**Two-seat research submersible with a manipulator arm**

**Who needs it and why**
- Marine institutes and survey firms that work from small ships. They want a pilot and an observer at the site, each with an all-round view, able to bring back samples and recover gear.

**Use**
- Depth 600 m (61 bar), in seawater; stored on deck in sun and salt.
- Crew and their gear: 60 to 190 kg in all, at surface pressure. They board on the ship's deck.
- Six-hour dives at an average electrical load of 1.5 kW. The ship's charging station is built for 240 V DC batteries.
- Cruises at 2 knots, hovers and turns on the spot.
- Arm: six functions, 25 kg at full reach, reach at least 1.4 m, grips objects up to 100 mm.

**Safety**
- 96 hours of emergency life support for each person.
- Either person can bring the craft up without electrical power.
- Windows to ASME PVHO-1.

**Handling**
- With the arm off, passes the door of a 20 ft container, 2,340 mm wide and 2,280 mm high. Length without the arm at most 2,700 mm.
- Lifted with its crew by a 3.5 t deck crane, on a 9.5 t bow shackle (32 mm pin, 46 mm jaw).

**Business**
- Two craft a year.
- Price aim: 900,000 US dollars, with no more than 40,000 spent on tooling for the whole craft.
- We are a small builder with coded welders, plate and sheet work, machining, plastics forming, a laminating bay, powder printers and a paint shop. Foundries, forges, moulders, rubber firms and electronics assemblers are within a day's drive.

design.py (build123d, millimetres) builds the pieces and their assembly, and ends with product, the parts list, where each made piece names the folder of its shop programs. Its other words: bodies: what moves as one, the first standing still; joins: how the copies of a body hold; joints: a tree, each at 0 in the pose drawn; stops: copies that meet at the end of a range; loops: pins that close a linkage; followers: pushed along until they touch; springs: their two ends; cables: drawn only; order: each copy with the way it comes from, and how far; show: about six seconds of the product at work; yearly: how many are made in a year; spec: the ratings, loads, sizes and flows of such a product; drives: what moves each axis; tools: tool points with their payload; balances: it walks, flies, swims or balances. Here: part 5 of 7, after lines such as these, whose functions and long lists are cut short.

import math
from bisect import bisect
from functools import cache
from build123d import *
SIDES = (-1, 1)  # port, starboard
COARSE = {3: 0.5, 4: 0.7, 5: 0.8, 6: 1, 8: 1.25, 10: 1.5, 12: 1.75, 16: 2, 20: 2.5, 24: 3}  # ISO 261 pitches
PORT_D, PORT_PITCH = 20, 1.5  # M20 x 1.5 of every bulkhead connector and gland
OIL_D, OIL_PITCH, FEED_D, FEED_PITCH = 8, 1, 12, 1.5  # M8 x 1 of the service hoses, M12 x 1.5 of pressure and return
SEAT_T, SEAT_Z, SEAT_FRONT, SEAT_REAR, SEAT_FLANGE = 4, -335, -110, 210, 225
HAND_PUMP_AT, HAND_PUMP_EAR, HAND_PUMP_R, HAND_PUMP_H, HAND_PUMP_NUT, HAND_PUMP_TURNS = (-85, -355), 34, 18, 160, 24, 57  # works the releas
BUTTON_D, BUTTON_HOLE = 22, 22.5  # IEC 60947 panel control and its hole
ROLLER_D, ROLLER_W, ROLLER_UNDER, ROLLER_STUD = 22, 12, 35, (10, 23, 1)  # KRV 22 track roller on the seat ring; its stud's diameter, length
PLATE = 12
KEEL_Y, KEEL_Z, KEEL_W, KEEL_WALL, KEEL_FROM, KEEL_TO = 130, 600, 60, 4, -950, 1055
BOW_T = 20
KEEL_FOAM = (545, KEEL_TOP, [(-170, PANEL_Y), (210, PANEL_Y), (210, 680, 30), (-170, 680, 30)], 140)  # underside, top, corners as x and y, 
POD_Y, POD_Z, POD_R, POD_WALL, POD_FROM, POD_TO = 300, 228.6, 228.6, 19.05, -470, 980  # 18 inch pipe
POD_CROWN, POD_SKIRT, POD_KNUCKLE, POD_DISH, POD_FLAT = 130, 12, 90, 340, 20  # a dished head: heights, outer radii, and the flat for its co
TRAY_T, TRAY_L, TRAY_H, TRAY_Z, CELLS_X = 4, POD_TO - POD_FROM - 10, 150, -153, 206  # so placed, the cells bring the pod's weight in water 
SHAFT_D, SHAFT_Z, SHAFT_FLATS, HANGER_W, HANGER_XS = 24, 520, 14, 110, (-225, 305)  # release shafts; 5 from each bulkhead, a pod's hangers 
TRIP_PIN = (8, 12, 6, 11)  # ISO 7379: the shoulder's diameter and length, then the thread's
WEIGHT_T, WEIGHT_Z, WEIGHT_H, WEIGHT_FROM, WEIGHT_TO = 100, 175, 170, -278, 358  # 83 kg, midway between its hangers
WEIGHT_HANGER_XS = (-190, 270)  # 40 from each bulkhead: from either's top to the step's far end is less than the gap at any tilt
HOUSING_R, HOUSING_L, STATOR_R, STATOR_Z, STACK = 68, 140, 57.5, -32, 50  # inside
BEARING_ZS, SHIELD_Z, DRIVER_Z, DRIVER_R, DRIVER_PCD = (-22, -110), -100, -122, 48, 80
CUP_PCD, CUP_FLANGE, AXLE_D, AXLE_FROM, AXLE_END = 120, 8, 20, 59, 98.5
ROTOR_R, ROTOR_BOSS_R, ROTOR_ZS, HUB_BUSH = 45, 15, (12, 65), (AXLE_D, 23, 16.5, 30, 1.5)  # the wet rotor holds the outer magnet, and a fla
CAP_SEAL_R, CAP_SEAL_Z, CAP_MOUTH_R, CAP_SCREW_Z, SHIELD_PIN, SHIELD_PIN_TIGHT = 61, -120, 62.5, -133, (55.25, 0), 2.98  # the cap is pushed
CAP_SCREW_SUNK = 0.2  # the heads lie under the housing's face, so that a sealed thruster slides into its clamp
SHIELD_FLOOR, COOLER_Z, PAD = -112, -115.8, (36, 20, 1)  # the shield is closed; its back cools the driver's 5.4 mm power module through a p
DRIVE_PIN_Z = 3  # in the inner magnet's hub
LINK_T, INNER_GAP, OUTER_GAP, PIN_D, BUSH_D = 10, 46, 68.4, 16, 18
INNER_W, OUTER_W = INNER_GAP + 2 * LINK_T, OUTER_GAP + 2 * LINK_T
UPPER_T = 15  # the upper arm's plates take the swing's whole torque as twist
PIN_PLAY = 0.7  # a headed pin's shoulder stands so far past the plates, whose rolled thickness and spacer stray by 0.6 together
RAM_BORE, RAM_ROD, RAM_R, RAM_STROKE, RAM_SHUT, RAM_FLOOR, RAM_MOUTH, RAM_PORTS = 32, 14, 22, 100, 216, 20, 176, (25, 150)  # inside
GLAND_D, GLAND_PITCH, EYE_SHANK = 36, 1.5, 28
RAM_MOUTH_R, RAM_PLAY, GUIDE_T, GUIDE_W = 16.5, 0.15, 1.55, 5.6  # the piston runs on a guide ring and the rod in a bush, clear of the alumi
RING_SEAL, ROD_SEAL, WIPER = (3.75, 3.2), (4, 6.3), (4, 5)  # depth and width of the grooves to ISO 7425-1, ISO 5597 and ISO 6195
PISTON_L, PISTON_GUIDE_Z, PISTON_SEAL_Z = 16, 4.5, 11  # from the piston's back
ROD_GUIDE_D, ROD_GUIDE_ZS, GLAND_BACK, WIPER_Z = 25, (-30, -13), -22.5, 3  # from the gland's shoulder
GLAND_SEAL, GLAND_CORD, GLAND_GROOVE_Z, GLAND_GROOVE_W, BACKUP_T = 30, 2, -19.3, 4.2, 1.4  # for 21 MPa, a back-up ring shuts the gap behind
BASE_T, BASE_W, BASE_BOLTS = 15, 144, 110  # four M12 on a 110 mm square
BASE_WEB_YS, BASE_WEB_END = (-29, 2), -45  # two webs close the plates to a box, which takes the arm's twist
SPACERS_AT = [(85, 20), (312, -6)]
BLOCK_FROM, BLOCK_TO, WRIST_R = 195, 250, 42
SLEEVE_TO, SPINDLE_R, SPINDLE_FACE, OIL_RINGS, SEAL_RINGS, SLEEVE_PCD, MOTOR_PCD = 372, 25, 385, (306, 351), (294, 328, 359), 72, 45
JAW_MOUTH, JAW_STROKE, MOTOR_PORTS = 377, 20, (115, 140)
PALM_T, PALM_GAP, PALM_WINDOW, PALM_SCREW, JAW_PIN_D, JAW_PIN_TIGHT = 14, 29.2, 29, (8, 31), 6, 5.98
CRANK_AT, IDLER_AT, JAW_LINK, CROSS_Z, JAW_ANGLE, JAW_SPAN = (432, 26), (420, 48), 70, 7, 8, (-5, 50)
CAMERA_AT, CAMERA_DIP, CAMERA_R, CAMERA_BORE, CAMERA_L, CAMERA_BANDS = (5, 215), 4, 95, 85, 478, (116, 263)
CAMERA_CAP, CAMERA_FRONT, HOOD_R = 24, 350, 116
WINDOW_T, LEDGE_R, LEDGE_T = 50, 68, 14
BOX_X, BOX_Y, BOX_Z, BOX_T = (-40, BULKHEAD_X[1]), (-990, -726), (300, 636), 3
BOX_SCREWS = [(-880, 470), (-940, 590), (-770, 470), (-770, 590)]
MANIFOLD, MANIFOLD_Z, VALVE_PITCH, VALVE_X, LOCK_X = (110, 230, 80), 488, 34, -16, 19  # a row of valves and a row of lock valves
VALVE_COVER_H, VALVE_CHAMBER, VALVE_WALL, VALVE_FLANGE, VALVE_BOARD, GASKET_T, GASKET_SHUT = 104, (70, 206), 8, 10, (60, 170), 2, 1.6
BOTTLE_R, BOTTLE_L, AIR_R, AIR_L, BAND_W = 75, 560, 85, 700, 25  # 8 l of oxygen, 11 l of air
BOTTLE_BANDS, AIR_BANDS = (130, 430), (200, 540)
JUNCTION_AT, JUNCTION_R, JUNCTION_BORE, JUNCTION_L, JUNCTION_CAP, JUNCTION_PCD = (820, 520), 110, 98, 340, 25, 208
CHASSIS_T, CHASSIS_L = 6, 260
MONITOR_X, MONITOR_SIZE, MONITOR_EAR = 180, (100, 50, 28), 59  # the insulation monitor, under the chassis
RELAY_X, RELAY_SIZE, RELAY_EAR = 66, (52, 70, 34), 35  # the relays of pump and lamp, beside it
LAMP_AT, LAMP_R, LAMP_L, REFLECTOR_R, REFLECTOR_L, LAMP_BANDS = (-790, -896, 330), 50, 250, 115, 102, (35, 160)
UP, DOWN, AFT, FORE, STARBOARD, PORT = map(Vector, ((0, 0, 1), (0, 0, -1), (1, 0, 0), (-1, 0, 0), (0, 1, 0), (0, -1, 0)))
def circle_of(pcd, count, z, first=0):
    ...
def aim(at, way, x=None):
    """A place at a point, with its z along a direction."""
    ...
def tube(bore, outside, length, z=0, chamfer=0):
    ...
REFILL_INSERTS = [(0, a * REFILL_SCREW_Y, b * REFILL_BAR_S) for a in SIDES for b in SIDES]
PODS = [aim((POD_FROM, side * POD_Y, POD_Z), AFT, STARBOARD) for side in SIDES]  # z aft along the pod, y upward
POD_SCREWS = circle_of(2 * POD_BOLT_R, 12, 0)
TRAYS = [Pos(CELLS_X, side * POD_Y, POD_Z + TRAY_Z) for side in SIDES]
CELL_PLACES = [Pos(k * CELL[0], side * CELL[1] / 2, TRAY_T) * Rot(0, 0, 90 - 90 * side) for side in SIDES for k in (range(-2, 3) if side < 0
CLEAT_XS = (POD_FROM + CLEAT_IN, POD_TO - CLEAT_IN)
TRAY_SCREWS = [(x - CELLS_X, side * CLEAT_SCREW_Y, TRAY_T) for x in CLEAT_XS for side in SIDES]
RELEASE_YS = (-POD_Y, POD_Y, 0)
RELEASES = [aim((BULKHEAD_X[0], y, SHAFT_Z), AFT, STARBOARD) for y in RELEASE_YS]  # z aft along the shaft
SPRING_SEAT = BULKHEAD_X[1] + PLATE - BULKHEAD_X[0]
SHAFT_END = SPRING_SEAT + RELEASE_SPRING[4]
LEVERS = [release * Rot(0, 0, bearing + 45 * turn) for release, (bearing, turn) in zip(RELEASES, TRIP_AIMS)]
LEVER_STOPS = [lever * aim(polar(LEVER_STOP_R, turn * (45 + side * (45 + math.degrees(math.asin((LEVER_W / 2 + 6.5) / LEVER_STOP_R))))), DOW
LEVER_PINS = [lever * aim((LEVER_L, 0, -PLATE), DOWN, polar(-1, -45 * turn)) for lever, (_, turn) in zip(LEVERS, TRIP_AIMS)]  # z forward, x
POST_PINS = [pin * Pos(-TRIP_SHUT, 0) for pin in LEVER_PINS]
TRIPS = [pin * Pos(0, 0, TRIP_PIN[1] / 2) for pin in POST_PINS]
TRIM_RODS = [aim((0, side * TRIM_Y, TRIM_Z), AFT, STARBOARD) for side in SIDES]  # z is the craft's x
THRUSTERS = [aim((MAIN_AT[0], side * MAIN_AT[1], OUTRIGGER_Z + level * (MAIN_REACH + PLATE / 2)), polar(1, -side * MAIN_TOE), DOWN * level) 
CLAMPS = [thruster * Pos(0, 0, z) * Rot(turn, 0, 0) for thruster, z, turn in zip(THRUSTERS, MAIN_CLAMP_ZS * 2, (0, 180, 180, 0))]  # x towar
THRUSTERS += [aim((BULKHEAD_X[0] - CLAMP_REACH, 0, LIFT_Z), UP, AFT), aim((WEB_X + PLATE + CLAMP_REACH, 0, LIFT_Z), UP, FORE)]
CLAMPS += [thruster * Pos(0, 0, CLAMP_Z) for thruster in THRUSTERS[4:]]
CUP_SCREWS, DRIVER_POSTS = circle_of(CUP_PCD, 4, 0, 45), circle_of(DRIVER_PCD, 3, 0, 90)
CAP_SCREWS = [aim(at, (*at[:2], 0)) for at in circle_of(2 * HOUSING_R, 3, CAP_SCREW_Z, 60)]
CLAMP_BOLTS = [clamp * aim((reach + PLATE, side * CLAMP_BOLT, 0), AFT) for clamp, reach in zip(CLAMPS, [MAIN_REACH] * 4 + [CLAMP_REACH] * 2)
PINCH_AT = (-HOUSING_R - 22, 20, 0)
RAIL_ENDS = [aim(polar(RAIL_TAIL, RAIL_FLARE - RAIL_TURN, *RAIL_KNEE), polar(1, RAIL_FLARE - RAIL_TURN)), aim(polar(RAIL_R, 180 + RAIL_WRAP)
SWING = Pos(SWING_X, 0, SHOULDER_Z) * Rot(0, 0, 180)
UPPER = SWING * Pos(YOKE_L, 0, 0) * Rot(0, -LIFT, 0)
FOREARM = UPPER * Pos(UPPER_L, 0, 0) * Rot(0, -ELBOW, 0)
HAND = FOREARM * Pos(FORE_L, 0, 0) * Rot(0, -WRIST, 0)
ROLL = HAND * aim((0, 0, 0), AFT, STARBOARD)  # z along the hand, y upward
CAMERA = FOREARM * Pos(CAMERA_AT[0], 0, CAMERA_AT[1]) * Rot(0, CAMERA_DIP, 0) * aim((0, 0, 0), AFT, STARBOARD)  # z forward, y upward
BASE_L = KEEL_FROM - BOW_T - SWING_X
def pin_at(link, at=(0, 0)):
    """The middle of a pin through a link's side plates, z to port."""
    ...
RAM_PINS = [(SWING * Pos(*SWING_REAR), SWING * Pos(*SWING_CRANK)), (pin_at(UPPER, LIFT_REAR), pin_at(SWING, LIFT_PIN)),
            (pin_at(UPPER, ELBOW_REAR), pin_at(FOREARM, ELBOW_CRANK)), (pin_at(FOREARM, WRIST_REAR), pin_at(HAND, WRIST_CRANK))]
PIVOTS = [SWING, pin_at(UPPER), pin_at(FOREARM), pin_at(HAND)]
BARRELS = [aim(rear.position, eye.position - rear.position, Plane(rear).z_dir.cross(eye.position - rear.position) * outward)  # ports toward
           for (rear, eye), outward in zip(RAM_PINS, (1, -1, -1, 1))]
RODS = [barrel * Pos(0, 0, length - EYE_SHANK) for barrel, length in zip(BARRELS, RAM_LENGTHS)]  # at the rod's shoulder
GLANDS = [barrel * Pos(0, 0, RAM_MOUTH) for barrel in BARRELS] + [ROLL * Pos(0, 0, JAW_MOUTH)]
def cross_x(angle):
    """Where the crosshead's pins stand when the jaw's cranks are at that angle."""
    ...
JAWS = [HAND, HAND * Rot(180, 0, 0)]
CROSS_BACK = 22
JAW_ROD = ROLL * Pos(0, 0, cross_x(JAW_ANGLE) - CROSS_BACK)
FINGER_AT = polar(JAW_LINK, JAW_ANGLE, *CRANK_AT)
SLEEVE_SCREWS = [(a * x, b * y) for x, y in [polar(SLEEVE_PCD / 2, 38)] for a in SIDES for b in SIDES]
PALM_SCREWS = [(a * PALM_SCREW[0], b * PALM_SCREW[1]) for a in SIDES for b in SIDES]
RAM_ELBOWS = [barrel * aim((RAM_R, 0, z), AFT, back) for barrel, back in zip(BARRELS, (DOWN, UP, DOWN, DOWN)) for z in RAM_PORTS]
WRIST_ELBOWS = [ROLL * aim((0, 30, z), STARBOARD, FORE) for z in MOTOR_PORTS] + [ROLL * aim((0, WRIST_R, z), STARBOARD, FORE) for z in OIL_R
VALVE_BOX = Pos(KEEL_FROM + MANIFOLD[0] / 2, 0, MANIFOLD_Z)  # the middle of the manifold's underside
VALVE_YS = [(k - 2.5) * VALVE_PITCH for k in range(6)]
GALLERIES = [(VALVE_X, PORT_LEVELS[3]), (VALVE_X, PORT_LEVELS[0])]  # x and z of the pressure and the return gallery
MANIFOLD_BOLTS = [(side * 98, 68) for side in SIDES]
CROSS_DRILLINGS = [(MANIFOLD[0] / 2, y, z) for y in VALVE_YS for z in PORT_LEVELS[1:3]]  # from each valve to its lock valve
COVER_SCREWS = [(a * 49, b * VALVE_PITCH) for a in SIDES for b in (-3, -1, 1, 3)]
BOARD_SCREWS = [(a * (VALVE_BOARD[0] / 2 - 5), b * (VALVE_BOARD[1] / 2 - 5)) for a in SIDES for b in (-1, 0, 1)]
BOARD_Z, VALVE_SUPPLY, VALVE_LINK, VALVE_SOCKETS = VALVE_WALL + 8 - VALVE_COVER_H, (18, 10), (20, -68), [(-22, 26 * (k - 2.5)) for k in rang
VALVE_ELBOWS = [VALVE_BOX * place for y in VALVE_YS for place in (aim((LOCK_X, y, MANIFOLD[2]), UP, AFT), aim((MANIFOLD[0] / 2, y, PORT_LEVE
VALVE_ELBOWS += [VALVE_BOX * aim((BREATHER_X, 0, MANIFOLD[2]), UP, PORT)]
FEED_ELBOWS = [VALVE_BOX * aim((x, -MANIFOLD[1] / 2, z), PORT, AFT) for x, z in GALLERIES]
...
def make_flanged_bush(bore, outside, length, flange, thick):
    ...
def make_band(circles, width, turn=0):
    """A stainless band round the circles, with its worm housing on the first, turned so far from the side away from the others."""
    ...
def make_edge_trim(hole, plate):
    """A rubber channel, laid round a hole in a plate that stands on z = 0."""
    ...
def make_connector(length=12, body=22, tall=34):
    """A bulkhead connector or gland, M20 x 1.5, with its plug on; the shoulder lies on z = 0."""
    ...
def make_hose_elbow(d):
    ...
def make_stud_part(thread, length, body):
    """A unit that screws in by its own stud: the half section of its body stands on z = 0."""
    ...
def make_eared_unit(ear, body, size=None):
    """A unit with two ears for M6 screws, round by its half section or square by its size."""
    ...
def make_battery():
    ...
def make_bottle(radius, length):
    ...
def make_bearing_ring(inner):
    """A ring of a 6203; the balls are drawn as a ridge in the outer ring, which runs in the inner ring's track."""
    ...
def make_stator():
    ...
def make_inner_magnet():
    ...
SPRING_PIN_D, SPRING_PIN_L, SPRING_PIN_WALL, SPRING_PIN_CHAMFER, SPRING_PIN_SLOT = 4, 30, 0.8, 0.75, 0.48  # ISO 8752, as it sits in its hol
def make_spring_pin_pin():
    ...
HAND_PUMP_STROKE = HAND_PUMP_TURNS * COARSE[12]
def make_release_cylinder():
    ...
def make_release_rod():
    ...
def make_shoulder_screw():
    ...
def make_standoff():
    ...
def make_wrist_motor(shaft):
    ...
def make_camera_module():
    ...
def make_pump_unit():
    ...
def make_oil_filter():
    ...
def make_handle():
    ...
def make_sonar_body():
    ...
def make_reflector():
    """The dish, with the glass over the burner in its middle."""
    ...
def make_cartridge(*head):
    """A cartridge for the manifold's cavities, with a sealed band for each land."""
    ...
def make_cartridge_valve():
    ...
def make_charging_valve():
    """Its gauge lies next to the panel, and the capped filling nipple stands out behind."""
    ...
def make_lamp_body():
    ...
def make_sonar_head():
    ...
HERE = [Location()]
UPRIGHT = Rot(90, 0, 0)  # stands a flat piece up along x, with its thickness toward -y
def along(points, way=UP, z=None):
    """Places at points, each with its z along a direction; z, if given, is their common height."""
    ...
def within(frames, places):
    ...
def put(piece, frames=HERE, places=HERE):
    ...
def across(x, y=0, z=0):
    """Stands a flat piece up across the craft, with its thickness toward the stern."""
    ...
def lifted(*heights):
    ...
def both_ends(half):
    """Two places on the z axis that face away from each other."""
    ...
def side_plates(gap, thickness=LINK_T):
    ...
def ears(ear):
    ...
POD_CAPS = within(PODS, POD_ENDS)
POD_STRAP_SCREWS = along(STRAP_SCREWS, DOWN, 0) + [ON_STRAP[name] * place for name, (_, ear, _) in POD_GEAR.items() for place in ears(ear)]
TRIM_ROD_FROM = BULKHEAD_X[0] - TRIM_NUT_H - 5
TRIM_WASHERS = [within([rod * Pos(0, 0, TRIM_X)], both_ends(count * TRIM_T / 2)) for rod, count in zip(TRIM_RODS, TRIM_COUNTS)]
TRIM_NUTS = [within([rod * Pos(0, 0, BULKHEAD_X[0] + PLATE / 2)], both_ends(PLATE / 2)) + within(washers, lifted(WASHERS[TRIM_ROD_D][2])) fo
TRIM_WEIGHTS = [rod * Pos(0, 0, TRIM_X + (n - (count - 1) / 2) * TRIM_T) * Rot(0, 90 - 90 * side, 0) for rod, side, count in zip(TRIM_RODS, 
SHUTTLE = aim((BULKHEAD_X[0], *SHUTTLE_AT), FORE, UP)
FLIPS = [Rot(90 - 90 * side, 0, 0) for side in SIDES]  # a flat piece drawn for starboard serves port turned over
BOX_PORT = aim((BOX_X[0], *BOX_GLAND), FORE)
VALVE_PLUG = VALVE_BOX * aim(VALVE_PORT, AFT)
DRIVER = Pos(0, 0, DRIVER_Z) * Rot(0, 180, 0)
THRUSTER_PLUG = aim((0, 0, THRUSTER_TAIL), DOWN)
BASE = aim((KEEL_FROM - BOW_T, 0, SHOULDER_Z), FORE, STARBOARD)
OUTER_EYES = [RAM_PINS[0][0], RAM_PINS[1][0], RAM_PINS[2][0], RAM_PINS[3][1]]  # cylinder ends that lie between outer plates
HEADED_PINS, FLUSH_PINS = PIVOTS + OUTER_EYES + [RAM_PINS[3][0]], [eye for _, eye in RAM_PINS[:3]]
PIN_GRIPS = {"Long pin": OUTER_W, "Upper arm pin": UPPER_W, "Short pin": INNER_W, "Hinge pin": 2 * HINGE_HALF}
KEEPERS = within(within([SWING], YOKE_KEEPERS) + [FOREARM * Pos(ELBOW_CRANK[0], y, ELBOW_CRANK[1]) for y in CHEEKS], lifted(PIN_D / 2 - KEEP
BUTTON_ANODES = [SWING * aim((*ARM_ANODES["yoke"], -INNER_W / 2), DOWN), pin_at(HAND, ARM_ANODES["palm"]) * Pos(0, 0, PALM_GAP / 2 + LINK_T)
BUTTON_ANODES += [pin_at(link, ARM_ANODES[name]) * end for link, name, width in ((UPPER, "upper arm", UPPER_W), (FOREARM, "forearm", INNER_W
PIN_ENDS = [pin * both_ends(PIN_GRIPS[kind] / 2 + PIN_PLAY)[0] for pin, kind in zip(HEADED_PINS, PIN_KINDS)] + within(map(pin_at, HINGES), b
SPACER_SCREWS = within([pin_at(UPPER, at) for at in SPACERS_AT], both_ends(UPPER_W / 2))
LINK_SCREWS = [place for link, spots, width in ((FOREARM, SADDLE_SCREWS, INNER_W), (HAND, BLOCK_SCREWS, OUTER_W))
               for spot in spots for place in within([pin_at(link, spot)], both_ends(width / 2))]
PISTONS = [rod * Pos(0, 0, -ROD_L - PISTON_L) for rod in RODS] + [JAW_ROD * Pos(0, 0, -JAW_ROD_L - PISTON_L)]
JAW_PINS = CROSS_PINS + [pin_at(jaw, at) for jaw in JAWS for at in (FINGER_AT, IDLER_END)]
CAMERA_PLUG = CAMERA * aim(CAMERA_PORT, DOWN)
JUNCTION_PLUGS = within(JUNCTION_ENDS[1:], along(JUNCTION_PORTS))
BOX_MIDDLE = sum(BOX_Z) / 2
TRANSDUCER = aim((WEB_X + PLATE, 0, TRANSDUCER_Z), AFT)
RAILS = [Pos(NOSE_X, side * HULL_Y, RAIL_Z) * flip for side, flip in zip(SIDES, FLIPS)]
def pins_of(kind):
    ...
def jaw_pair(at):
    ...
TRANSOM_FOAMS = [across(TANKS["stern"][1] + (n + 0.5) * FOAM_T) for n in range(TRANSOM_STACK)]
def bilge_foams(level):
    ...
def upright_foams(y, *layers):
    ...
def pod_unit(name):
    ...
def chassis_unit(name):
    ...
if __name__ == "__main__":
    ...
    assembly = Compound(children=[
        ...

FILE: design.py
        *put(make_transom_foam(), TRANSOM_FOAMS),  # Transom foam
        *put(make_tail_foam(), TRANSOM_FOAMS),  # Tail foam
        *put(make_upper_bilge_foam(), bilge_foams("upper")),  # Upper bilge foam
        *put(make_lower_bilge_foam(), bilge_foams("lower")),  # Lower bilge foam
        *put(make_skeg_foam(), bilge_foams("skeg")),  # Skeg foam
        *put(make_sole_foam(), bilge_foams("sole")),  # Sole foam
        *put(make_waist_foam(), upright_foams(PLATE / 2, 0)),  # Waist foam
        *put(make_keel_foam(), lifted(sum(KEEL_FOAM[:2]) / 2), FLIPS),  # Keel foam
        *put(make_bottle(BOTTLE_R, BOTTLE_L), (LYING, STANDING), [Pos(0, side * BOTTLE_Y) for side in SIDES]),  # Oxygen bottle
        *put(make_band([(0, side * BOTTLE_Y, BOTTLE_R) for side in SIDES], BAND_W, -90), (LYING, STANDING * Rot(0, 0, 180)), lifted(*BOTTLE_BANDS)),  # Oxygen band
        *put(make_bottle(AIR_R, AIR_L), AIRS),  # Air bottle
        *put(make_band([(0, 0, AIR_R), *((AIR_R + PLATE - 0.5, side * 54.6, 0.8) for side in SIDES)], BAND_W), AIRS, lifted(*AIR_BANDS)),  # Air band
        *put(make_charging_valve(), CHARGING[::2]),  # Oxygen charging valve
        *put(make_charging_valve(), CHARGING[1::2]),  # Air charging valve

        *put(make_pod_tube(), PODS),  # Pod tube
        *put(make_pod_cap(), POD_CAPS),  # Pod cap
        *put(standard("Pod seal"), POD_CAPS, lifted(POD_GROOVE[2] / 2)),  # Pod seal
        *put(standard("Pod screw"), POD_CAPS, along(POD_SCREWS, UP, POD_SKIRT)),  # Pod screw
        *put(make_stud_part(PORT_D, 12, [(14, 0), (14, 14, 3), (0, 14)]), POD_CAPS[::2], lifted(POD_CROWN)),  # Pod vent
        *put(make_connector(), POD_CAPS[1::2], lifted(POD_CROWN)),  # Pod connector
        *put(make_pod_hanger(), [across(x, y, SHAFT_Z) for y in RELEASE_YS[:2] for x in HANGER_XS]),  # Pod hanger
        *put(make_tray_cleat(), [across(x, side * POD_Y, POD_Z) for side in SIDES for x in CLEAT_XS]),  # Tray cleat
        *put(make_battery_tray(), TRAYS),  # Battery tray
        *put(standard("Tray screw"), TRAYS, along(TRAY_SCREWS)),  # Tray screw
        *put(make_battery(), TRAYS, CELL_PLACES),  # Battery
        *put(make_battery_strap(), TRAYS, lifted(TRAY_T)),  # Battery strap
        *pod_unit("Pod contactor"),  # Pod contactor
        *pod_unit("Catalyst"),  # Catalyst
        *put(standard("Strap screw"), TRAYS, POD_STRAP_SCREWS),  # Strap screw
        *put(make_drop_weight(), [Pos(0, WEIGHT_T / 2, WEIGHT_Z) * UPRIGHT]),  # Drop weight
        *put(make_weight_hanger(), [across(x, 0, SHAFT_Z) for x in WEIGHT_HANGER_XS]),  # Weight hanger
        *put(make_release_shaft(), RELEASES),  # Release shaft
        *put(make_release_lever(), LEVERS),  # Release lever
        *put(standard("Lever stop"), LEVER_STOPS),  # Lever stop
        *put(make_release_cylinder(), TRIPS),  # Release cylinder
        *put(make_release_rod(), TRIPS),  # Release rod
        *put(make_shoulder_screw(), POST_PINS + LEVER_PINS),  # Shoulder screw
        *put(make_stud_part(10, 11, [(14, 0), (14, 30, -2), (0, 30)]), [SHUTTLE]),  # Shuttle valve
        *put(make_release_spring(), RELEASES, lifted(SPRING_SEAT)),  # Release spring
        *put(tube(*LARGE_WASHERS[12]), RELEASES, lifted(SHAFT_END)),  # End washer
        *put(standard("Release screw"), RELEASES, lifted(SHAFT_END + LARGE_WASHERS[12][2])),  # Release screw
        *put(standard("Trim rod"), TRIM_RODS, [aim((0, 0, TRIM_ROD_FROM), DOWN)]),  # Trim rod
        *put(standard("Trim nut"), sum(TRIM_NUTS, [])),  # Trim nut
        *put(standard("Trim washer"), sum(TRIM_WASHERS, [])),  # Trim washer
        *put(make_trim_weight(), TRIM_WEIGHTS),  # Trim weight

        *put(make_thruster_housing(), THRUSTERS),  # Thruster housing
        *put(make_thruster_cap(), THRUSTERS),  # Thruster cap
        *put(make_bearing_shield(), THRUSTERS),  # Bearing shield
        *put(make_motor_shaft(), THRUSTERS),  # Motor shaft
        *put(make_bearing_ring(False), THRUSTERS, lifted(*BEARING_ZS)),  # Bearing outer ring
        *put(make_bearing_ring(True), THRUSTERS, lifted(*BEARING_ZS)),  # Bearing inner ring
        *put(make_stator(), THRUSTERS),  # Stator
        *put(tube(72, 85.8, STACK + 4), THRUSTERS, lifted(STATOR_Z - STACK - 2)),  # Rotor
        *put(make_inner_magnet(), THRUSTERS),  # Inner magnet
        *put(make_spring_pin_pin(), THRUSTERS, [aim((SPRING_PIN_L / 2, 0, DRIVE_PIN_Z), AFT, UP)]),  # Drive pin
        *put(tube(66, 84, 40, chamfer=1), THRUSTERS, lifted(12)),  # Outer magnet
        *put(make_barrier_cup(), THRUSTERS),  # Barrier cup
        *put(standard("Cup seal"), THRUSTERS, lifted(-4)),  # Cup seal
        *put(standard("Cap seal"), THRUSTERS, lifted(CAP_SEAL_Z)),  # Cap seal
        *put(standard("Cap screw"), THRUSTERS, within(CAP_SCREWS, lifted(-CAP_SCREW_SUNK))),  # Cap screw
        *put(make_dowel(3, 12), THRUSTERS, [Pos(*SHIELD_PIN, SHIELD_Z - 14)]),  # Shield pin
        *put(make_nozzle(), THRUSTERS),  # Nozzle
        *put(standard("Cup screw"), THRUSTERS, along(CUP_SCREWS, UP, CUP_FLANGE + 6)),  # Cup screw
        *put(make_propeller(), THRUSTERS),  # Propeller
        *put(make_wet_rotor(), THRUSTERS),  # Wet rotor
        *put(make_flanged_bush(*HUB_BUSH), THRUSTERS, [aim((0, 0, z), (0, 0, side)) for z, side in zip(HUB_ENDS, SIDES)]),  # Propeller bush
        *put(tube(*LARGE_WASHERS[10]), THRUSTERS, lifted(AXLE_END)),  # Propeller washer
        *put(standard("Propeller screw"), THRUSTERS, lifted(AXLE_END + LARGE_WASHERS[10][2])),  # Propeller screw
        *put(make_standoff(), THRUSTERS, along(DRIVER_POSTS, DOWN, SHIELD_Z - 10)),  # Standoff
        *put(make_thermal_pad(), THRUSTERS, [Pos(0, -7, COOLER_Z)]),  # Thermal pad
        *put(make_driver_board(), THRUSTERS, [DRIVER]),  # Driver board
        *put(standard("Driver screw"), THRUSTERS, along(DRIVER_POSTS, DOWN, DRIVER_Z - 1.6)),  # Driver screw
        *put(make_connector(), THRUSTERS, [THRUSTER_PLUG]),  # Thruster connector
        *put(make_main_clamp(), CLAMPS[:4]),  # Main clamp
        *put(make_thruster_clamp(), CLAMPS[4:]),  # Thruster clamp
        *put(standard("Pinch screw"), CLAMPS, along([PINCH_AT], STARBOARD)),  # Pinch screw
        *put(standard("Clamp screw"), CLAMP_BOLTS),  # Clamp screw

        *put(make_base_flange(), [BASE]),  # Base flange
        *put(make_base_plate(), [SWING], lifted(*(side * (OUTER_GAP + LINK_T) / 2 for side in SIDES))),  # Base plate
        *put(make_base_web(), [SWING * Pos(BASE_T - BASE_L, y) for y in BASE_WEB_YS]),  # Base web
        *put(standard("Base screw"), [BASE], along(BASE_SCREWS, UP, BASE_T)),  # Base screw
        *put(make_yoke(), [SWING]),  # Yoke
        *put(make_upper_arm_plate(), [UPPER], side_plates(OUTER_GAP, UPPER_T)),  # Upper arm plate
        *put(make_link_spacer(), [pin_at(UPPER, at) for at in SPACERS_AT]),  # Link spacer
        *put(standard("Spacer screw"), SPACER_SCREWS),  # Spacer screw
        *put(make_forearm_plate(), [FOREARM], side_plates(INNER_GAP)),  # Forearm plate
        *put(make_wrist_plate(), [HAND], side_plates(OUTER_GAP)),  # Wrist plate
        *put(standard("Link screw"), LINK_SCREWS),  # Link screw
        *put(make_flanged_bush(PIN_D, BUSH_D, 12, 24, 1), PIVOTS, both_ends(INNER_W / 2)),  # Pivot bush
        *put(make_long_pin(), pins_of("Long pin")),  # Long pin
        *put(make_upper_arm_pin(), pins_of("Upper arm pin")),  # Upper arm pin
        *put(make_short_pin(), pins_of("Short pin")),  # Short pin
        *put(make_flush_pin(), FLUSH_PINS),  # Flush pin
        *put(standard("Keeper screw"), KEEPERS),  # Keeper screw
        *put(make_stud_part(6, 8, [(12.5, 0), (11.5, 9, 3), (0, 9)]), BUTTON_ANODES),  # Arm anode
        *put(standard("Pin washer"), PIN_ENDS),  # Pin washer
        *put(standard("Pin nut"), PIN_ENDS, lifted(2.5)),  # Pin nut
        *put(make_eye_spacer(), OUTER_EYES, both_ends(0)),  # Eye spacer
        *put(make_barrel(), BARRELS),  # Barrel
        *put(make_piston_rod(), RODS),  # Piston rod
        *put(make_rod_eye(), RODS),  # Rod eye
        *put(tube(PIN_D + 0.06, BUSH_D + 0.06, 40, -20), [pin for ends in RAM_PINS for pin in ends]),  # Cylinder bush
        *put(make_gland(), GLANDS),  # Gland
        *put(make_ring_seal(RAM_BORE), PISTONS, lifted(PISTON_SEAL_Z)),  # Piston seal
        *put(make_guide_ring(RAM_BORE - 2 * GUIDE_T), PISTONS, lifted(PISTON_GUIDE_Z)),  # Piston guide
        *put(standard("Gland seal"), GLANDS, lifted(GLAND_GROOVE_Z - BACKUP_T / 2)),  # Gland seal
        *put(make_backup_ring(), GLANDS, lifted(GLAND_GROOVE_Z + GLAND_GROOVE_W / 2 - BACKUP_T)),  # Back-up ring
        *put(make_rod_guide(), GLANDS),  # Rod guide
        *put(make_rod_seal(), GLANDS, lifted(ROD_GUIDE_ZS[1] + ROD_SEAL[1] / 2)),  # Rod seal
        *put(make_wiper(), GLANDS, lifted(WIPER_Z)),  # Wiper
        *put(make_hose_elbow(OIL_D), RAM_ELBOWS + WRIST_ELBOWS + VALVE_ELBOWS),  # Hose elbow

        *put(make_wrist_block(), [ROLL]),  # Wrist block
        *put(make_wrist_motor(False), [ROLL]),  # Roll motor
        *put(make_wrist_motor(True), [ROLL]),  # Roll motor shaft
        *put(standard("Motor screw"), [ROLL], along(circle_of(MOTOR_PCD, 3, BLOCK_TO - 17, 90))),  # Motor screw
        *put(make_wrist_sleeve(), [ROLL]),  # Wrist sleeve
        *put(standard("Sleeve screw"), [ROLL], along(SLEEVE_SCREWS, DOWN, BLOCK_FROM)),  # Sleeve screw
        *put(make_wrist_bush(), [ROLL], [aim((0, 0, BLOCK_TO), DOWN), Pos(0, 0, SLEEVE_TO - 0.5)]),  # Wrist bush
        *put(make_spindle(), [ROLL]),  # Spindle
        *put(make_ring_seal(2 * SPINDLE_R), [ROLL], lifted(*SEAL_RINGS)),  # Spindle seal
        *put(make_circlip(), [ROLL], lifted(CLIP_Z)),  # Spindle circlip
        *put(make_jaw_rod(), [JAW_ROD]),  # Jaw rod
        *put(make_jaw_spring(), [ROLL], lifted(JAW_FLOOR)),  # Jaw spring
        *put(make_crosshead(), [HAND * Pos(cross_x(JAW_ANGLE), 0)]),  # Crosshead
        *put(make_palm(), [HAND]),  # Palm
        *put(standard("Palm screw"), [ROLL], along(PALM_SCREWS, UP, SPINDLE_FACE + PALM_T - 6.5)),  # Palm screw
        *put(make_jaw_crank(), JAWS, jaw_pair(CRANK_AT)),  # Jaw crank
        *put(make_jaw_link(), JAWS, jaw_pair(IDLER_AT)),  # Jaw link
        *put(make_finger(), JAWS, [Pos(FINGER_AT[0], 0, FINGER_AT[1]) * UPRIGHT]),  # Finger
        *put(make_dowel(JAW_PIN_D, 50), [pin_at(jaw, at) for jaw in JAWS for at in (CRANK_AT, IDLER_AT)], lifted(-25)),  # Palm pin
        *put(make_dowel(JAW_PIN_D, 28), JAW_PINS, lifted(-14)),  # Jaw pin

        *put(make_camera_saddle(), [CAMERA]),  # Camera saddle
        *put(make_camera_tube(), [CAMERA]),  # Camera tube
        *put(make_camera_cap(), [CAMERA]),  # Camera cap
        *put(make_camera_window(), [CAMERA], lifted(CAMERA_FRONT - WINDOW_T)),  # Camera window
        *put(make_camera_hood(), [CAMERA]),  # Camera hood
        *put(standard("Camera seal"), [CAMERA], lifted(CAMERA_CAP + 5.5)),  # Camera seal
        *put(standard("Window seal"), [CAMERA], lifted(CAMERA_FRONT - WINDOW_T / 2)),  # Window seal
        *put(make_camera_module(), [CAMERA], lifted(CAMERA_FLOOR)),  # Camera module
        *put(standard("Camera screw"), [CAMERA * Pos(0, 0, CAMERA_FLOOR)], ears(CAMERA_SCREW)),  # Camera screw
        *put(make_band([(0, 0, CAMERA_R), *((side * (SADDLE_HALF - 0.5), BAND_UNDER + 0.5, 0.8) for side in SIDES)], 14, -125), [CAMERA], lifted(*CAMERA_BANDS)),  # Camera band
        *put(make_connector(15), [CAMERA_PLUG, VALVE_PLUG] + JUNCTION_PLUGS),  # Connector

        *put(make_box_shell()),  # Box shell
        *put(make_edge_trim(BOX_WAY_D, BOX_T), [aim((BOX_WAY[0], BOX_Y[1], BOX_WAY[1]), PORT)]),  # Box trim
        *put(make_box_front(), [across(BOX_X[0])]),  # Box front
        *put(make_box_rear(), [across(BOX_X[1] - BOX_T)]),  # Box rear
        *put(make_box_post(), [Pos(x, BOX_Y[0] + 6, BOX_MIDDLE) for x, _ in LID_SCREWS[::2]]),  # Box post
        *put(make_box_lid(), [Pos(0, BOX_Y[0]) * UPRIGHT]),  # Box lid
        *put(standard("Box screw"), along([(BOX_X[1] - BOX_T, y, z) for y, z in BOX_SCREWS], FORE)),  # Box screw
        *put(standard("Lid screw"), along([(x, BOX_Y[0] - BOX_T, z) for x, z in LID_SCREWS], PORT)),  # Lid screw
        *put(make_handle(), [aim((sum(HANDLE_XS) / 2, BOX_Y[0] - BOX_T, HANDLE_Z), PORT, AFT)]),  # Handle
        *put(standard("Handle screw"), along([(x, BOX_Y[0], HANDLE_Z) for x in HANDLE_XS], STARBOARD)),  # Handle screw
        *put(make_connector(15, 34), [BOX_PORT]),  # Box gland
        *put(make_pump_unit(), [PUMP]),  # Pump unit
        *put(make_eared_unit(COMPENSATOR_EAR, [(48, 0), (48, 200, 14), (10, 200), (10, 220), (0, 220)]), [COMPENSATOR]),  # Compensator
        *put(make_oil_filter(), [FILTER]),  # Oil filter
        *put(standard("Pump screw"), along(BOX_FLOOR_SCREWS, DOWN, BOX_Z[0])),  # Pump screw
        *put(standard("Pump nut"), along(BOX_FLOOR_SCREWS, UP, BOX_Z[0] + BOX_T + SEAT_T)),  # Pump nut
        *put(make_manifold(), [VALVE_BOX]),  # Manifold
        *put(make_cartridge_valve(), [VALVE_BOX], along([(VALVE_X, y, 0) for y in VALVE_YS[:5]], DOWN)),  # Valve
        *put(make_cartridge_valve(), [VALVE_BOX], along([(VALVE_X, VALVE_YS[5], 0)], DOWN)),  # Jaw valve
        *put(make_cartridge((13, 14, -1), (0, 14)), [VALVE_BOX], along([(LOCK_X, y, 0) for y in VALVE_YS[:5]], DOWN)),  # Lock valve
        *put(make_cartridge((13, 6, -1), (0, 6)), [VALVE_BOX], along([(LOCK_X, VALVE_YS[5], 0)], DOWN)),  # Cavity plug
        *put(make_stud_part(OIL_D, 7, [(0, 0)]), [VALVE_BOX], along(CROSS_DRILLINGS, AFT)),  # Drilling plug
        *put(make_hose_elbow(FEED_D), FEED_ELBOWS),  # Feed elbow
        *put(make_stud_part(FEED_D, 9, [(8.5, 0), (8.5, 4, -1), (0, 4)]), [VALVE_BOX], along([(x, MANIFOLD[1] / 2, z) for x, z in GALLERIES], STARBOARD)),  # Gallery plug
        *put(standard("Manifold screw"), along([(KEEL_FROM - BOW_T, y, MANIFOLD_Z + z) for y, z in MANIFOLD_BOLTS], FORE)),  # Manifold screw
        *put(make_valve_cover(), [VALVE_BOX]),  # Valve cover
        *put(make_valve_gasket(), [VALVE_BOX]),  # Valve gasket
        *put(standard("Valve cover screw"), [VALVE_BOX], along(COVER_SCREWS, DOWN, -VALVE_FLANGE)),  # Valve cover screw
        *put(make_valve_board(), [VALVE_DRIVER]),  # Valve board
        *put(standard("Board screw"), [VALVE_BOX], along(BOARD_SCREWS, UP, BOARD_Z + 1.6)),  # Board screw

        *put(make_junction_tube(), [JUNCTION]),  # Junction tube
        *put(make_junction_base(), JUNCTION_ENDS[:1]),  # Junction base
        *put(make_junction_lid(), JUNCTION_ENDS[1:]),  # Junction lid
        *put(standard("Junction seal"), JUNCTION_ENDS, lifted(-7)),  # Junction seal
        *put(standard("Junction screw"), JUNCTION_ENDS, along(JUNCTION_SCREWS, UP, JUNCTION_CAP - 10)),  # Junction screw
        *put(standard("Junction bolt"), JUNCTION_ENDS[:1], along(JUNCTION_BOLTS, UP, JUNCTION_CAP + PLATE)),  # Junction bolt
        *put(make_chassis(), [CHASSIS]),  # Chassis
        *put(standard("Chassis screw"), [CHASSIS], along([(CHASSIS_T, x, y + 37) for x, y in CHASSIS_FOOT], AFT)),  # Chassis screw
        *chassis_unit("Converter"),  # Converter
        *chassis_unit("Contactor"),  # Contactor
        *chassis_unit("Fuse block"),  # Fuse block
        *put(standard("Gear screw"), [CHASSIS], along(CHASSIS_SCREWS, UP, SEAT_T)),  # Gear screw
        *put(make_eared_unit(MONITOR_EAR, None, MONITOR_SIZE), [MONITOR]),  # Insulation monitor
        *put(make_eared_unit(RELAY_EAR, None, RELAY_SIZE), [RELAYS]),  # Relay module
        *put(standard("Monitor screw"), within([MONITOR], ears(MONITOR_EAR)) + within([RELAYS], ears(RELAY_EAR))),  # Monitor screw
        *put(make_lamp_body(), [LAMP]),  # Lamp
        *put(make_reflector(), [LAMP]),  # Reflector
        *put(make_band([(0, 0, LAMP_R), *((LAMP_FOOT[1] - 0.5, side * (PLATE / 2 - 0.5), 0.8) for side in SIDES)], BAND_W), [LAMP], lifted(*LAMP_BANDS)),  # Lamp band
        *put(make_sonar_body(), [SONAR]),  # Sonar
        *put(make_sonar_head(), [SONAR]),  # Sonar head
        *put(standard("Sonar screw"), [SONAR], along([(0, side * 26, PLATE) for side in SIDES])),  # Sonar screw
        *put(make_stud_part(10, 11, [(20, 0), (20, 25), (32, 30), (32, 90, 14), (0, 90)]), [TRANSDUCER]),  # Transducer
    ])


# ---------------------------------------------------------------- product

STEEL, STAINLESS, ALLOY, SHEET_ALLOY = "structural steel S355", "stainless steel 316", "aluminium 6061-T6", "aluminium 5052-H32"
STRONG = "stainless steel 420"
RED, BLACK, HULL_GREY, POD_GREY, ANODISED = "#e8323e", "black paint", "#1b2836 paint", "#46534f paint", "black anodised"
MADE = [  # material, finish, pieces
    (STEEL, BLACK, "Front bulkhead, Rear bulkhead, Keel beam, Bow plate, Spine, Lifting eye, Charging panel, Stern plate, Port outrigger, Starboard outrigger, Stern web, Rail, Rail cap, Cover post, Lamp arm, Sonar bracket, Drop weight, Weight hanger, Cylinder post, Trim weight"),
    (STEEL, HULL_GREY, "Upper hemisphere, Lower hemisphere, Hatch collar, Leg collar, Leg cylinder, Leg cap, Front foot, Rear foot, Cabin deck, Instrument shelf, Pedal plate, Refill bar"),
    (STAINLESS, "stainless steel", "Seat ring, Hull lug, Stop bar, Penetrator boss, Penetrator plate, Hinge pin, Dog shaft, Dog handle, Roller block, Rail clamp, Fairing bush, Vent fitting, Release shaft, Release lever, Barrier cup, Spindle"),
    (STAINLESS, "blackened steel", "Rod eye"),
    (STRONG, "stainless steel", "Long pin, Upper arm pin, Short pin, Flush pin, Piston rod, Jaw rod, Crosshead, Dog"),
    (STRONG, "blackened steel", "Jaw crank, Jaw link"),
    (ALLOY, BLACK, "Carrier ring, Hatch lug, Dog block, Guard ring, Guard bar, Crown, Base flange, Base plate, Base web, Box post"),
    (ALLOY, ANODISED, "Thruster housing, Thruster cap, Wet rotor, Thruster clamp, Main clamp, Link spacer, Barrel, Gland, Wrist block, Wrist sleeve, Camera saddle, Manifold, Junction tube, Junction base, Junction lid"),
    (ALLOY, ANODISED, "Yoke, Upper arm plate, Forearm plate, Wrist plate, Palm, Finger"),
    ("aluminium 7075-T6", "aluminium", "Motor shaft"),
    (ALLOY, POD_GREY, "Pod tube, Pod cap, Pod hanger, Tray cleat"),
    (ALLOY, "#b9bcc4 paint", "Camera tube, Camera cap"),
    ("acetal (POM)", "#b9bcc4 plastic", "Camera hood"),
    (ALLOY, RED + " paint", "Bow tunnel, Stern tunnel, Valve boss"),
    (ALLOY, "aluminium", "Bearing shield"),
    ("phosphor bronze", "bronze", "Rod guide"),
    (SHEET_ALLOY, RED + " paint", "Bow tank roof, Bow tank wall, Bow tank side, Stern tank roof, Stern tank wall, Stern tank side, Leg tank roof, Leg tank floor, Leg tank back, Leg tank front"),
    (SHEET_ALLOY, BLACK, "Box shell, Box front, Box rear, Box lid"),
    (SHEET_ALLOY, "aluminium", "Seat, Backrest, Console, Battery tray, Battery strap, Chassis"),
    ("ASA", RED + " plastic", "Port fairing, Starboard fairing, Stern cover"),
    ("PA12", "black plastic", "Propeller, Nozzle, Valve cover"),
    ("acetal (POM)", "black plastic", "Spring arbor, Eye spacer, Wrist bush"),
    ("acrylic", "clear", "Camera window"),
    ("rubber EPDM", "black rubber", "Crown pad, Dome pad"),
    ("rubber CR", "black rubber", "Dome gasket"),  # with a nylon cloth
    ("rubber NBR", "black rubber", "Valve gasket"),
    ("silicone", "grey rubber", "Thermal pad"),  # filled with ceramic, 3 W/m K
    ("foam", "dark grey plastic", "Cushion, Seat cushion"),
    ("foam", "dark grey plastic", "Soffit foam, Lower stern foam, Middle stern foam, Upper stern foam, Rear leg foam, Nose foam, Chine foam, Inner quarter foam, Quarter foam, Transom foam, Tail foam, Upper bilge foam, Lower bilge foam, Skeg foam, Sole foam, Waist foam, Keel foam"),  # rigid syntactic foam, 350 kg/m3, for 1000 m
    ("stainless spring steel 301", "stainless steel", "Hatch spring"),
    ("stainless steel 304", "stainless steel", "Release spring"),
    ("spring steel", "steel", "Jaw spring"),  # it lies in oil
    ("FR4", "green plastic", "Driver board, Valve board"),
]


def xyz(point):
    return [round(c, 3) for c in (point.position if isinstance(point, Location) else point)]


def heading(frame, way=UP):
    """A direction of a place, in the product's frame."""
    return [round(c, 6) for c in (frame * Pos(way)).position - frame.position]


def male(d, pitch, z0, z1):
    return {"male": True, "d": d, "pitch": pitch, "from": [0, 0, z0], "to": [0, 0, z1]}


def female(d, points, way, depth, pitch=None):
    return [{"male": False, "d": d, "pitch": pitch or COARSE[d], "from": xyz(p), "to": xyz(Vector(p) + way * depth)} for p in points]


def bore_thread(d, pitch, z0, z1):
    return female(d, [(0, 0, z0)], UP, z1 - z0, pitch)


def bought(name, finish, material, grams, *threads):
    return {"bought": name, "finish": finish, "material": material, "grams": grams, **({"threads": list(threads)} if threads else {})}


def plug(name, length=12, finish="black rubber"):
    return bought(name, finish, STAINLESS, 90, male(PORT_D, PORT_PITCH, 0, -length))


def control(name, finish, material="PA6", grams=80, stud=10):
    return bought(name, finish, material, grams, male(BUTTON_D, 1.5, 0, -stud))


MOTOR = "frameless torque motor 115 x 50, bore 72, Hall sensors, wound for 240 V, 6 N m at 1200 rpm, 750 W"
COUPLING = "magnetic coupling 84 x 40, 12 N m, sealed inner and outer rotor"
ROLL_MOTOR = "orbital hydraulic motor 32 cm3, 50 N m at 12 MPa, 57 N m at 14 MPa"
LAMP_UNIT, SONAR_UNIT = "subsea metal-halide lamp 240 V 200 W with ballast and reflector, 1000 m", "scanning sonar 675 kHz 24 V 5 W, 1000 m"
BAND = "worm-drive band clamp, stainless steel 316, "
HAND_PUMP = "hand screw pump for oil, bore 18, stroke 100, 25 cm3, 21 MPa, spindle M12 with T-handle"
TRIP_CYLINDER = "single-acting stainless hydraulic cylinder, bore 12, stroke 68, eyes 8, rod side open to the sea, 21 MPa"
TRACK_ROLLER = "stud track roller KRV 22, stainless, sealed, stud M10 x 1, 7 kN at rest"
BALL_PLUNGER = "ball plunger M8 x 16, stainless, slotted at both ends, 15 to 30 N"
SPOOL_VALVE, CARTRIDGE_THREAD = "4/3 proportional cartridge valve M20 x 1.5 with a pressure limit on each port, two coils 24 V 0.6 A, 21 MPa, ", male(PORT_D, PORT_PITCH, 0, -9)
pieces = {name: {"folder": name.lower().replace(" ", "_"), "material": material, "finish": finish} for material, finish, names in MADE for name in names.split(", ")}
pieces |= {name: {"bought": size, **({"material": "rubber NBR"} if "ORING" in size else {"material": STAINLESS, "finish": "stainless steel"})} for name, size in STOCK.items()}
pieces |= {
    "Anode": bought("zinc anode 70 x 30 with stud M10", "zinc", "zinc", 780, male(10, 1.5, 0, -11)),
    "Bulkhead trim": bought("EPDM edge trim for 12 mm plate, cut 220 long", "black rubber", "rubber EPDM", 16),
    "Deck trim": bought("EPDM edge trim for 6 mm plate, cut 125 long", "black rubber", "rubber EPDM", 7),
    "Box trim": bought("EPDM edge trim for 3 mm plate, cut 190 long", "black rubber", "rubber EPDM", 9),
    "Penetrator": plug("electrical hull penetrator M20 x 1.5 with O-ring, pins sealed in glass, 100 bar"),
    "Hull union": plug("hose union M20 x 1.5 with O-ring, 21 MPa", finish="stainless steel"),
    "Hull valve": bought("quarter-turn angle stop valve, stud M20 x 1.5 with O-ring, swivel outlet, cleaned for oxygen, 21 MPa", "stainless steel", STAINLESS, 190, male(PORT_D, PORT_PITCH, 0, -14)),
    "Stop button": control("emergency stop button 22 mm, two break contacts, 24 V 6 A", "red plastic"),
    "Joystick": control("three-axis Hall joystick with thumb rocker, 24 V", "black plastic"),
    "Release pump": bought(HAND_PUMP, "stainless steel", STAINLESS, 1080, *bore_thread(12, 1.75, HAND_PUMP_H, HAND_PUMP_H - HAND_PUMP_NUT)),
    "Release handle": bought(HAND_PUMP, "yellow paint", STAINLESS, 270, male(12, 1.75, HAND_PUMP_H - HAND_PUMP_NUT, HAND_PUMP_H + HAND_PUMP_STROKE + 10)),
    "Release cylinder": bought(TRIP_CYLINDER, "stainless steel", STAINLESS, 190),
    "Release rod": bought(TRIP_CYLINDER, "stainless steel", STAINLESS, 60),
    "Shoulder screw": bought("shoulder screw 8 x 12, M6, ISO 7379, stainless A4", "stainless steel", STAINLESS, 12, male(TRIP_PIN[2], 1, 0, -TRIP_PIN[3])),
    "Shuttle valve": bought("hydraulic shuttle valve, 21 MPa, mounting stud M10", "stainless steel", STAINLESS, 130, male(10, 1.5, 0, -11)),
    "Control nut": bought("thin panel nut M22x1.5, hexagon 27, 3 thick, brass", "brass", "brass C360", 6, *bore_thread(BUTTON_D, 1.5, 0, 3)),
    "Depth gauge": control("Bourdon depth gauge 0 to 700 m, dial 80, with 4-20 mA transmitter, stud M22 x 1.5", "stainless steel", STAINLESS, 450, 12),
    "Blow valve": control("hand valve for ballast air, 100 bar, panel stud M22 x 1.5", "stainless steel", STAINLESS, 220, 12),
    "Cabin vent": control("cabin relief valve 0.03 bar, shut against the sea, with hand equalising knob, 100 bar, panel stud M22 x 1.5", "stainless steel", STAINLESS, 220, 12),
    "Emergency regulator": control("emergency breathing set: reducer for 100 bar, demand valve with mouthpiece on a 0.8 m hose, panel stud M22 x 1.5", "yellow plastic", "brass CW617N", 520, 12),
    "Controller": bought("programmable controller 24 V 20 W with gyro compass, gas monitors, ballast switches, VHF and underwater telephone", "dark grey plastic", "ABS", 2400),
    "Scrubber": bought("carbon dioxide scrubber with fan 12 V 4 W and 4.8 kg of soda lime", "white plastic", "PVC", 6600),
    "Refill case": bought("case with a quick-release lid, four M6 inserts in its floor and two sealed refills of soda lime, 4.8 kg each", "white plastic", "PVC", 11400, *female(6, REFILL_INSERTS, AFT, 10)),
    "Oxygen controller": bought("bellows oxygen controller with regulator and gauge", "stainless steel", STAINLESS, 1600),
    "Emergency battery": bought("sealed lead-acid battery 12 V 48 Ah, two blocks in a bracket, with fuse and charging diode", "black plastic", "ABS", 14200),
    "Pedal": bought("proportional foot pedal, Hall effect, 24 V", "black plastic", "PA6", 900),
    "Dome": bought("cast acrylic pressure dome 760 x 50 with flange 782 x 12, annealed and polished, to ASME PVHO-1 for 69 bar, proof-tested at 86", "clear", "acrylic", 51400),
    "Hinge bush": bought("flanged plain bush 20 x 23 x 21.5, flange 30, plastic", "dark grey plastic", "acetal (POM)", 4),
    "Dog bush": bought("flanged plain bush 16 x 18 x 12, flange 24, fibre-filled PPS for running in water", "dark grey plastic", "PPS-GF40", 1.5),
    "Dog pin": bought("slotted spring pin ISO 8752 4 x 30, heavy duty, stainless", "stainless steel", "stainless spring steel 301", 1.77),
    "Dog stop": bought("hardened dowel pin 5 m6 x 24, stainless steel, ISO 8734", "stainless steel", STRONG, 3.7),
    "Detent body": bought(BALL_PLUNGER, "stainless steel", STAINLESS, 4.8, male(8, 1.25, 0, -16)),
    "Detent ball": bought(BALL_PLUNGER, "stainless steel", STRONG, 0.4),
    "Roller stud": bought(TRACK_ROLLER, "stainless steel", STRONG, 27, male(ROLLER_STUD[0], ROLLER_STUD[2], 0, ROLLER_STUD[1])),
    "Dog roller": bought(TRACK_ROLLER, "stainless steel", STRONG, 18),
    "Equalising valve": bought("equalising valve M12 x 1.5, seated by the sea, opened from outside by its knurled cap, 100 bar", "blackened steel", STAINLESS, 40, male(FEED_D, FEED_PITCH, 0, -10)),
    "Leg tank band": bought(BAND + "25 x 2300", "blackened steel", STAINLESS, 400),
    "Arm anode": bought("zinc button anode 25 x 9 with stud M6", "zinc", "zinc", 30, male(6, 1, 0, -8)),
    "Aerial": bought("VHF whip aerial 460 long, pressure-proof, stud M20 x 1.5", "black plastic", "PA6", 160, male(PORT_D, PORT_PITCH, 0, -18)),
    "Tank valve": bought("subsea solenoid vent and blow valve, two coils 12 V 0.5 A, with a by-pass inlet, stud M20 x 1.5", "stainless steel", STAINLESS, 160, male(PORT_D, PORT_PITCH, 0, -15)),
    "Oxygen bottle": bought("steel oxygen cylinder 8 l 200 bar with valve, filling port and first stage", "#d8dcd8 paint", "alloy steel 42CrMo4", 11700),
    "Oxygen band": bought(BAND + "25 x 800", "stainless steel", STAINLESS, 190),
    "Air bottle": bought("air cylinder 11 l 200 bar with valve, filling port and first stage", BLACK, ALLOY, 17000),
    "Air band": bought(BAND + "25 x 600", "stainless steel", STAINLESS, 150),
    "Oxygen charging valve": bought("oxygen charging valve with contents gauge, 200 bar, stud M20 x 1.5", "brass", "brass CW617N", 380, male(PORT_D, PORT_PITCH, 0, -20)),
    "Air charging valve": bought("air charging valve with contents gauge, 200 bar, stud M20 x 1.5", "stainless steel", STAINLESS, 360, male(PORT_D, PORT_PITCH, 0, -20)),
    "Pod vent": bought("pressure relief valve M20 x 1.5, 0.3 bar, with a port for vacuum and nitrogen purge", "stainless steel", STAINLESS, 80, male(PORT_D, PORT_PITCH, 0, -12)),
    "Pod connector": plug("subsea bulkhead connector M20 x 1.5 with pull-apart plug, 6 poles, 300 V 50 A"),
    "Battery": bought("glass-mat lead-acid battery 12 V 55 Ah", "dark grey plastic", "ABS", 17500),
    "Pod contactor": bought("hermetically sealed two-pole contactor 300 V DC 50 A, coil 12 V 2 W, with sealed fuse 40 A", "black plastic", "PA6", 650),
    "Catalyst": bought("palladium hydrogen catalyst for 60 cells, behind a flame arrester, with hydrogen sensor 12 V", "grey plastic", "PA6", 400),
    "End washer": bought("large or penny washer ISO7093 M12, 37 x 3", "stainless steel", STAINLESS, 22),
    "Bearing outer ring": {"bought": "BEARING 6203"},
    "Bearing inner ring": {"bought": "BEARING 6203"},
    "Stator": bought(MOTOR, "copper", "electrical steel M270-35A", 1470),
    "Rotor": bought(MOTOR, "steel", "mild steel S235", 683),
    "Inner magnet": bought(COUPLING, "stainless steel", "neodymium magnet", 660),
    "Drive pin": bought("slotted spring pin ISO 8752 4 x 30, heavy duty, 11.24 kN", "blackened steel", "spring steel", 1.77),
    "Outer magnet": bought(COUPLING, "stainless steel", "neodymium magnet", 630),
    "Propeller bush": bought("flanged plain bush 20 x 23 x 16.5, flange 30, fibre-filled PPS for running in water", "dark grey plastic", "PPS-GF40", 4),
    "Shield pin": bought("hardened dowel pin 3 m6 x 12, stainless steel, ISO 8734", "stainless steel", STRONG, 0.7),
    "Propeller washer": bought("large or penny washer ISO7093 M10, 30 x 2.5", "stainless steel", STAINLESS, 12),
    "Standoff": bought("hexagon standoff M3 x 12, male and female", "brass", "brass C360", 2.5, male(3, 0.5, 0, -6), *bore_thread(3, 0.5, 12, 5)),
    "Thruster connector": plug("subsea bulkhead connector M20 x 1.5 with keyed plug, 6 poles, 300 V 10 A"),
    "Pivot bush": bought("flanged plain bush 16 x 18 x 12, flange 24, bronze-backed PTFE, 140 MPa moving and 250 MPa at rest", "bronze", "phosphor bronze", 7),
    "Piston seal": bought("piston seal 32 x 24.5 x 3.2, ISO 7425-1, polyurethane on an NBR ring, 25 MPa", "black rubber", "TPU", 1.1),
    "Spindle seal": bought("rotary seal 50 x 42.5 x 3.2, ISO 7425-1, polyurethane on an NBR ring, 25 MPa", "black rubber", "TPU", 1.8),
    "Rod seal": bought("rod U-cup seal 14 x 22 x 5.7, ISO 5597, polyurethane, 40 MPa", "black rubber", "TPU", 1.3),
    "Wiper": bought("rod wiper seal 14 x 22 x 5, ISO 6195 B, polyurethane in a stainless case", "black rubber", "TPU", 3),
    "Piston guide": bought("split guide ring 32 x 28.9 x 5.6, acetal", "dark grey plastic", "acetal (POM)", 1.1),
    "Back-up ring": bought("scarf-cut back-up ring 30 x 33 x 1.4, PTFE", "white plastic", "PTFE", 0.45),
    "Cylinder bush": bought("wrapped bronze bush 16 x 18 x 40", "bronze", "phosphor bronze", 18),
    "Hose elbow": bought("hose elbow M8 x 1, taper stud with sealant, 25 MPa", "stainless steel", STAINLESS, 14, male(OIL_D, OIL_PITCH, 0, -0.7 * OIL_D)),
    "Feed elbow": bought("hose elbow M12 x 1.5, taper stud with sealant, 25 MPa", "stainless steel", STAINLESS, 36, male(FEED_D, FEED_PITCH, 0, -0.7 * FEED_D)),
    "Gallery plug": bought("sealing screw plug M12 x 1.5", "stainless steel", STAINLESS, 14, male(FEED_D, FEED_PITCH, 0, -9)),
    "Roll motor": bought(ROLL_MOTOR, BLACK, "cast iron", 1900, *female(6, circle_of(MOTOR_PCD, 3, BLOCK_FROM, 90), DOWN, 14), *female(OIL_D, [(0, 30, z) for z in MOTOR_PORTS], PORT, 8, OIL_PITCH)),
    "Roll motor shaft": bought(ROLL_MOTOR, "stainless steel", STAINLESS, 80),
    "Spindle circlip": bought("shaft circlip DIN 471 50 x 2, groove 47 x 2.15", "stainless steel", "stainless spring steel 301", 10),
    "Palm pin": bought("hardened dowel pin 6 m6 x 50, stainless steel, ISO 8734", "stainless steel", STRONG, 11),
    "Jaw pin": bought("hardened dowel pin 6 m6 x 28, stainless steel, ISO 8734", "stainless steel", STRONG, 6),
    "Camera module": bought("HD zoom camera block 12 V 8 W", "black plastic", "ABS", 1500),
    "Camera band": bought(BAND + "14 x 650", "blackened steel", STAINLESS, 85),
    "Connector": plug("subsea bulkhead connector M20 x 1.5 with keyed plug, 300 V 50 A", 15),
    "Handle": bought("bow handle 180 x 32, tapped M6", "stainless steel", STAINLESS, 190, *female(6, [(side * (HANDLE_XS[1] - HANDLE_XS[0]) / 2, 0, 0) for side in SIDES], UP, 11)),
    "Box gland": plug("cable gland M20 x 1.5, stainless", 15, "stainless steel"),
    "Pump unit": bought("oil-filled subsea power unit, motor 240 V 1500 W with its controller, gear pump 3 l/min, relief valve 21 MPa, normally open unloading valve 24 V 0.6 A", BLACK, ALLOY, 14000),
    "Compensator": bought("spring compensator and oil reservoir 1 l, 0.4 bar", "black plastic", "acetal (POM)", 2300),
    "Oil filter": bought("miniature hydraulic pressure filter, 10 micron, beta 200, 8 l/min, 25 MPa, with by-pass valve", ANODISED, ALLOY, 420),
    "Valve": bought(SPOOL_VALVE + "services vented at rest", "blackened steel", "alloy steel 42CrMo4", 330, CARTRIDGE_THREAD),
    "Jaw valve": bought(SPOOL_VALVE + "services open to the return at full bore at rest", "blackened steel", "alloy steel 42CrMo4", 330, CARTRIDGE_THREAD),
    "Lock valve": bought("dual pilot-operated check cartridge M20 x 1.5, leak-free poppets with overload relief, 21 MPa", "blackened steel", "alloy steel 42CrMo4", 120, CARTRIDGE_THREAD),
    "Cavity plug": bought("through-flow cavity plug M20 x 1.5, 21 MPa", "blackened steel", "alloy steel 42CrMo4", 85, CARTRIDGE_THREAD),
    "Drilling plug": bought("taper screw plug M8 x 1 with sealant, DIN 906", "stainless steel", STAINLESS, 2.5, male(OIL_D, OIL_PITCH, 0, -7)),
    "Converter": bought("isolated DC converter 240 V to 24 V and 13.8 V, 500 W, with input fuse 3 A", "aluminium", ALLOY, 1400),
    "Insulation monitor": bought("insulation monitor for an unearthed 300 V DC rail, supply 24 V 2 W, RS-485", "grey plastic", "PA6", 160),
    "Relay module": bought("relay module, two sealed two-pole relays 300 V DC 16 A and one output 24 V 2 A, supply 24 V 3 W, RS-485", "grey plastic", "PA6", 190),
    "Contactor": bought("two-pole drive contactor 300 V DC 50 A with precharge resistor, coil 24 V", "black plastic", "PA6", 430),
    "Fuse block": bought("fuse block with terminals, eight ways for 300 V DC and, behind a barrier, eight for 24 V", "grey plastic", "PA6", 350),
    "Lamp": bought(LAMP_UNIT, ANODISED, ALLOY, 2900),
    "Reflector": bought(LAMP_UNIT, "white paint", ALLOY, 420),
    "Lamp band": bought(BAND + "25 x 350", "stainless steel", STAINLESS, 100),
    "Sonar": bought(SONAR_UNIT, "grey paint", ALLOY, 1000, *female(6, [(0, side * 26, 0) for side in SIDES], DOWN, 10)),
    "Sonar head": bought(SONAR_UNIT, "red plastic", "TPU", 300),
    "Transducer": bought("underwater telephone transducer 27 kHz, stud M10", "black rubber", "TPU", 450, male(10, 1.5, 0, -11)),
}
pieces["Shelf nut"] = pieces["Control nut"]
for name, threads in {
    "Barrel": bore_thread(GLAND_D, GLAND_PITCH, RAM_MOUTH, RAM_MOUTH - 12), "Spindle": bore_thread(GLAND_D, GLAND_PITCH, JAW_MOUTH, JAW_MOUTH - 12), "Gland": [male(GLAND_D, GLAND_PITCH, -3, -12)],
    "Piston rod": [male(12, 1.75, 3, 17)], "Rod eye": bore_thread(12, 1.75, 0, 19), "Jaw rod": [male(10, 1.5, 3, 12)], "Crosshead": female(10, [(-CROSS_BACK, 0, 0)], AFT, 14.5),
    "Camera tube": bore_thread(CAMERA_THREAD, 2, CAMERA_CAP + 13, CAMERA_CAP + 26) + [male(HOOD_THREAD, 2, CAMERA_FRONT - 18, CAMERA_FRONT)],
    "Vent fitting": [male(PORT_D, PORT_PITCH, -3, -17)],
    **{name: [male(12, 1.75, -grip / 2 - PIN_PLAY - 4, -grip / 2 - PIN_PLAY - 18)] for name, grip in PIN_GRIPS.items()},
    "Camera cap": [male(CAMERA_THREAD, 2, CAMERA_CAP + 14, CAMERA_CAP + 25)], "Camera hood": bore_thread(HOOD_THREAD, 2, CAMERA_FRONT - 18, CAMERA_FRONT - 4),
}.items():
    pieces[name]["threads"] = threads
for name in ("Oxygen band", "Air band", "Camera band", "Lamp band", "Leg tank band", "Spindle circlip", "Piston guide", "Back-up ring"):
    pieces[name]["flexible"] = True


def lot(k, names):
    """The copies in the k-th of several like units: "Dome, 4 Guard bar" has one dome and four bars to a unit."""
    found = []
    for name in names.split(", "):
        each, name = (int(name.split()[0]), name.split(" ", 1)[1]) if name[0].isdigit() else (1, name)
        found += [f"{name}-{k * each + n + 1}" for n in range(each)]
    return found


def only(name, *numbers):
    return [f"{name}-{n}" for n in numbers]


def join(how, k, first, others):
    """Joins each of the others to the first, in the k-th unit."""
    return [[other, *lot(k, first), how] for other in lot(k, others)]


def pairs(how, firsts, seconds):
    return [[first, second, how] for first, second in zip(firsts, seconds)]


def joint(name, kind, on, moves, frame, way=UP, **more):
    return {"name": name, "type": kind, "on": on, "moves": moves, "at": xyz(frame), "axis": heading(frame, way), **more}


def step(copies, frame, way, travel, **more):
    return {"put": copies, "from": heading(frame, way), "travel": travel, **more}


def moved(copies, *moves):
    return {"put": copies, "path": [xyz(move) for move in moves]}


def group(name, first, *steps):
    return {"group": name, "steps": [{"put": first}, *steps]}


def each(copies, places, travel):
    """One step for each of several screws or fittings, along its own axis."""
    return [step([copy], place, UP, travel) for copy, place in zip(copies, places)]


WORLD = HERE[0]
HANDS = ("port", "starboard")
bodies, joins, joints, loops, stops, springs, followers, drives, order = {"frame": []}, [], [], [], [], [], [], [], []

# The frame
joins += join("weld", 0, "Front bulkhead", "2 Keel beam, Spine, 2 Rail, 3 Cylinder post") + join("weld", 0, "Rear bulkhead", "2 Keel beam, Spine, 2 Rail, 2 Stern plate")
joins += join("weld", 0, "Bow plate", "2 Keel beam, 2 Rail") + join("weld", 0, "Stern web", "2 Keel beam, 2 Stern plate") + join("weld", 0, "Rail", "Lamp arm, Sonar bracket")
order += [{"put": lot(0, "Front bulkhead, Rear bulkhead, Stern web")}, step(lot(0, "2 Keel beam, Spine"), WORLD, UP, 800), step(lot(0, "Bow plate"), WORLD, FORE, 60),
          step(lot(0, "Lifting eye"), WORLD, UP, 100), step(lot(0, "2 Charging panel"), WORLD, AFT, 60)]
joins += join("weld", 0, "Spine", "Lifting eye") + pairs("weld", lot(0, "2 Charging panel"), lot(0, "2 Keel beam"))
for k, side in enumerate(SIDES):
    plate, posts = f"Stern plate-{k + 1}", lot(k, "3 Cover post") + [f"{HANDS[k].title()} outrigger-1"]
    joins += pairs("weld", posts, [plate] * 4) + join("clamp", k, "Rail", "5 Rail clamp") + join("weld", k, "Rail", "2 Rail cap")
    order += [step([plate], WORLD, AFT, 800), step(posts, WORLD, STARBOARD * side, 60),
              group(f"{HANDS[k]} rail", lot(k, "Rail"), {"put": lot(k, "5 Rail clamp"), "along": f"Rail-{k + 1}"}, *each(lot(k, "2 Rail cap"), within([RAILS[k]], RAIL_ENDS), 20)), step([f"@{HANDS[k]} rail"], WORLD, UP, 100)]
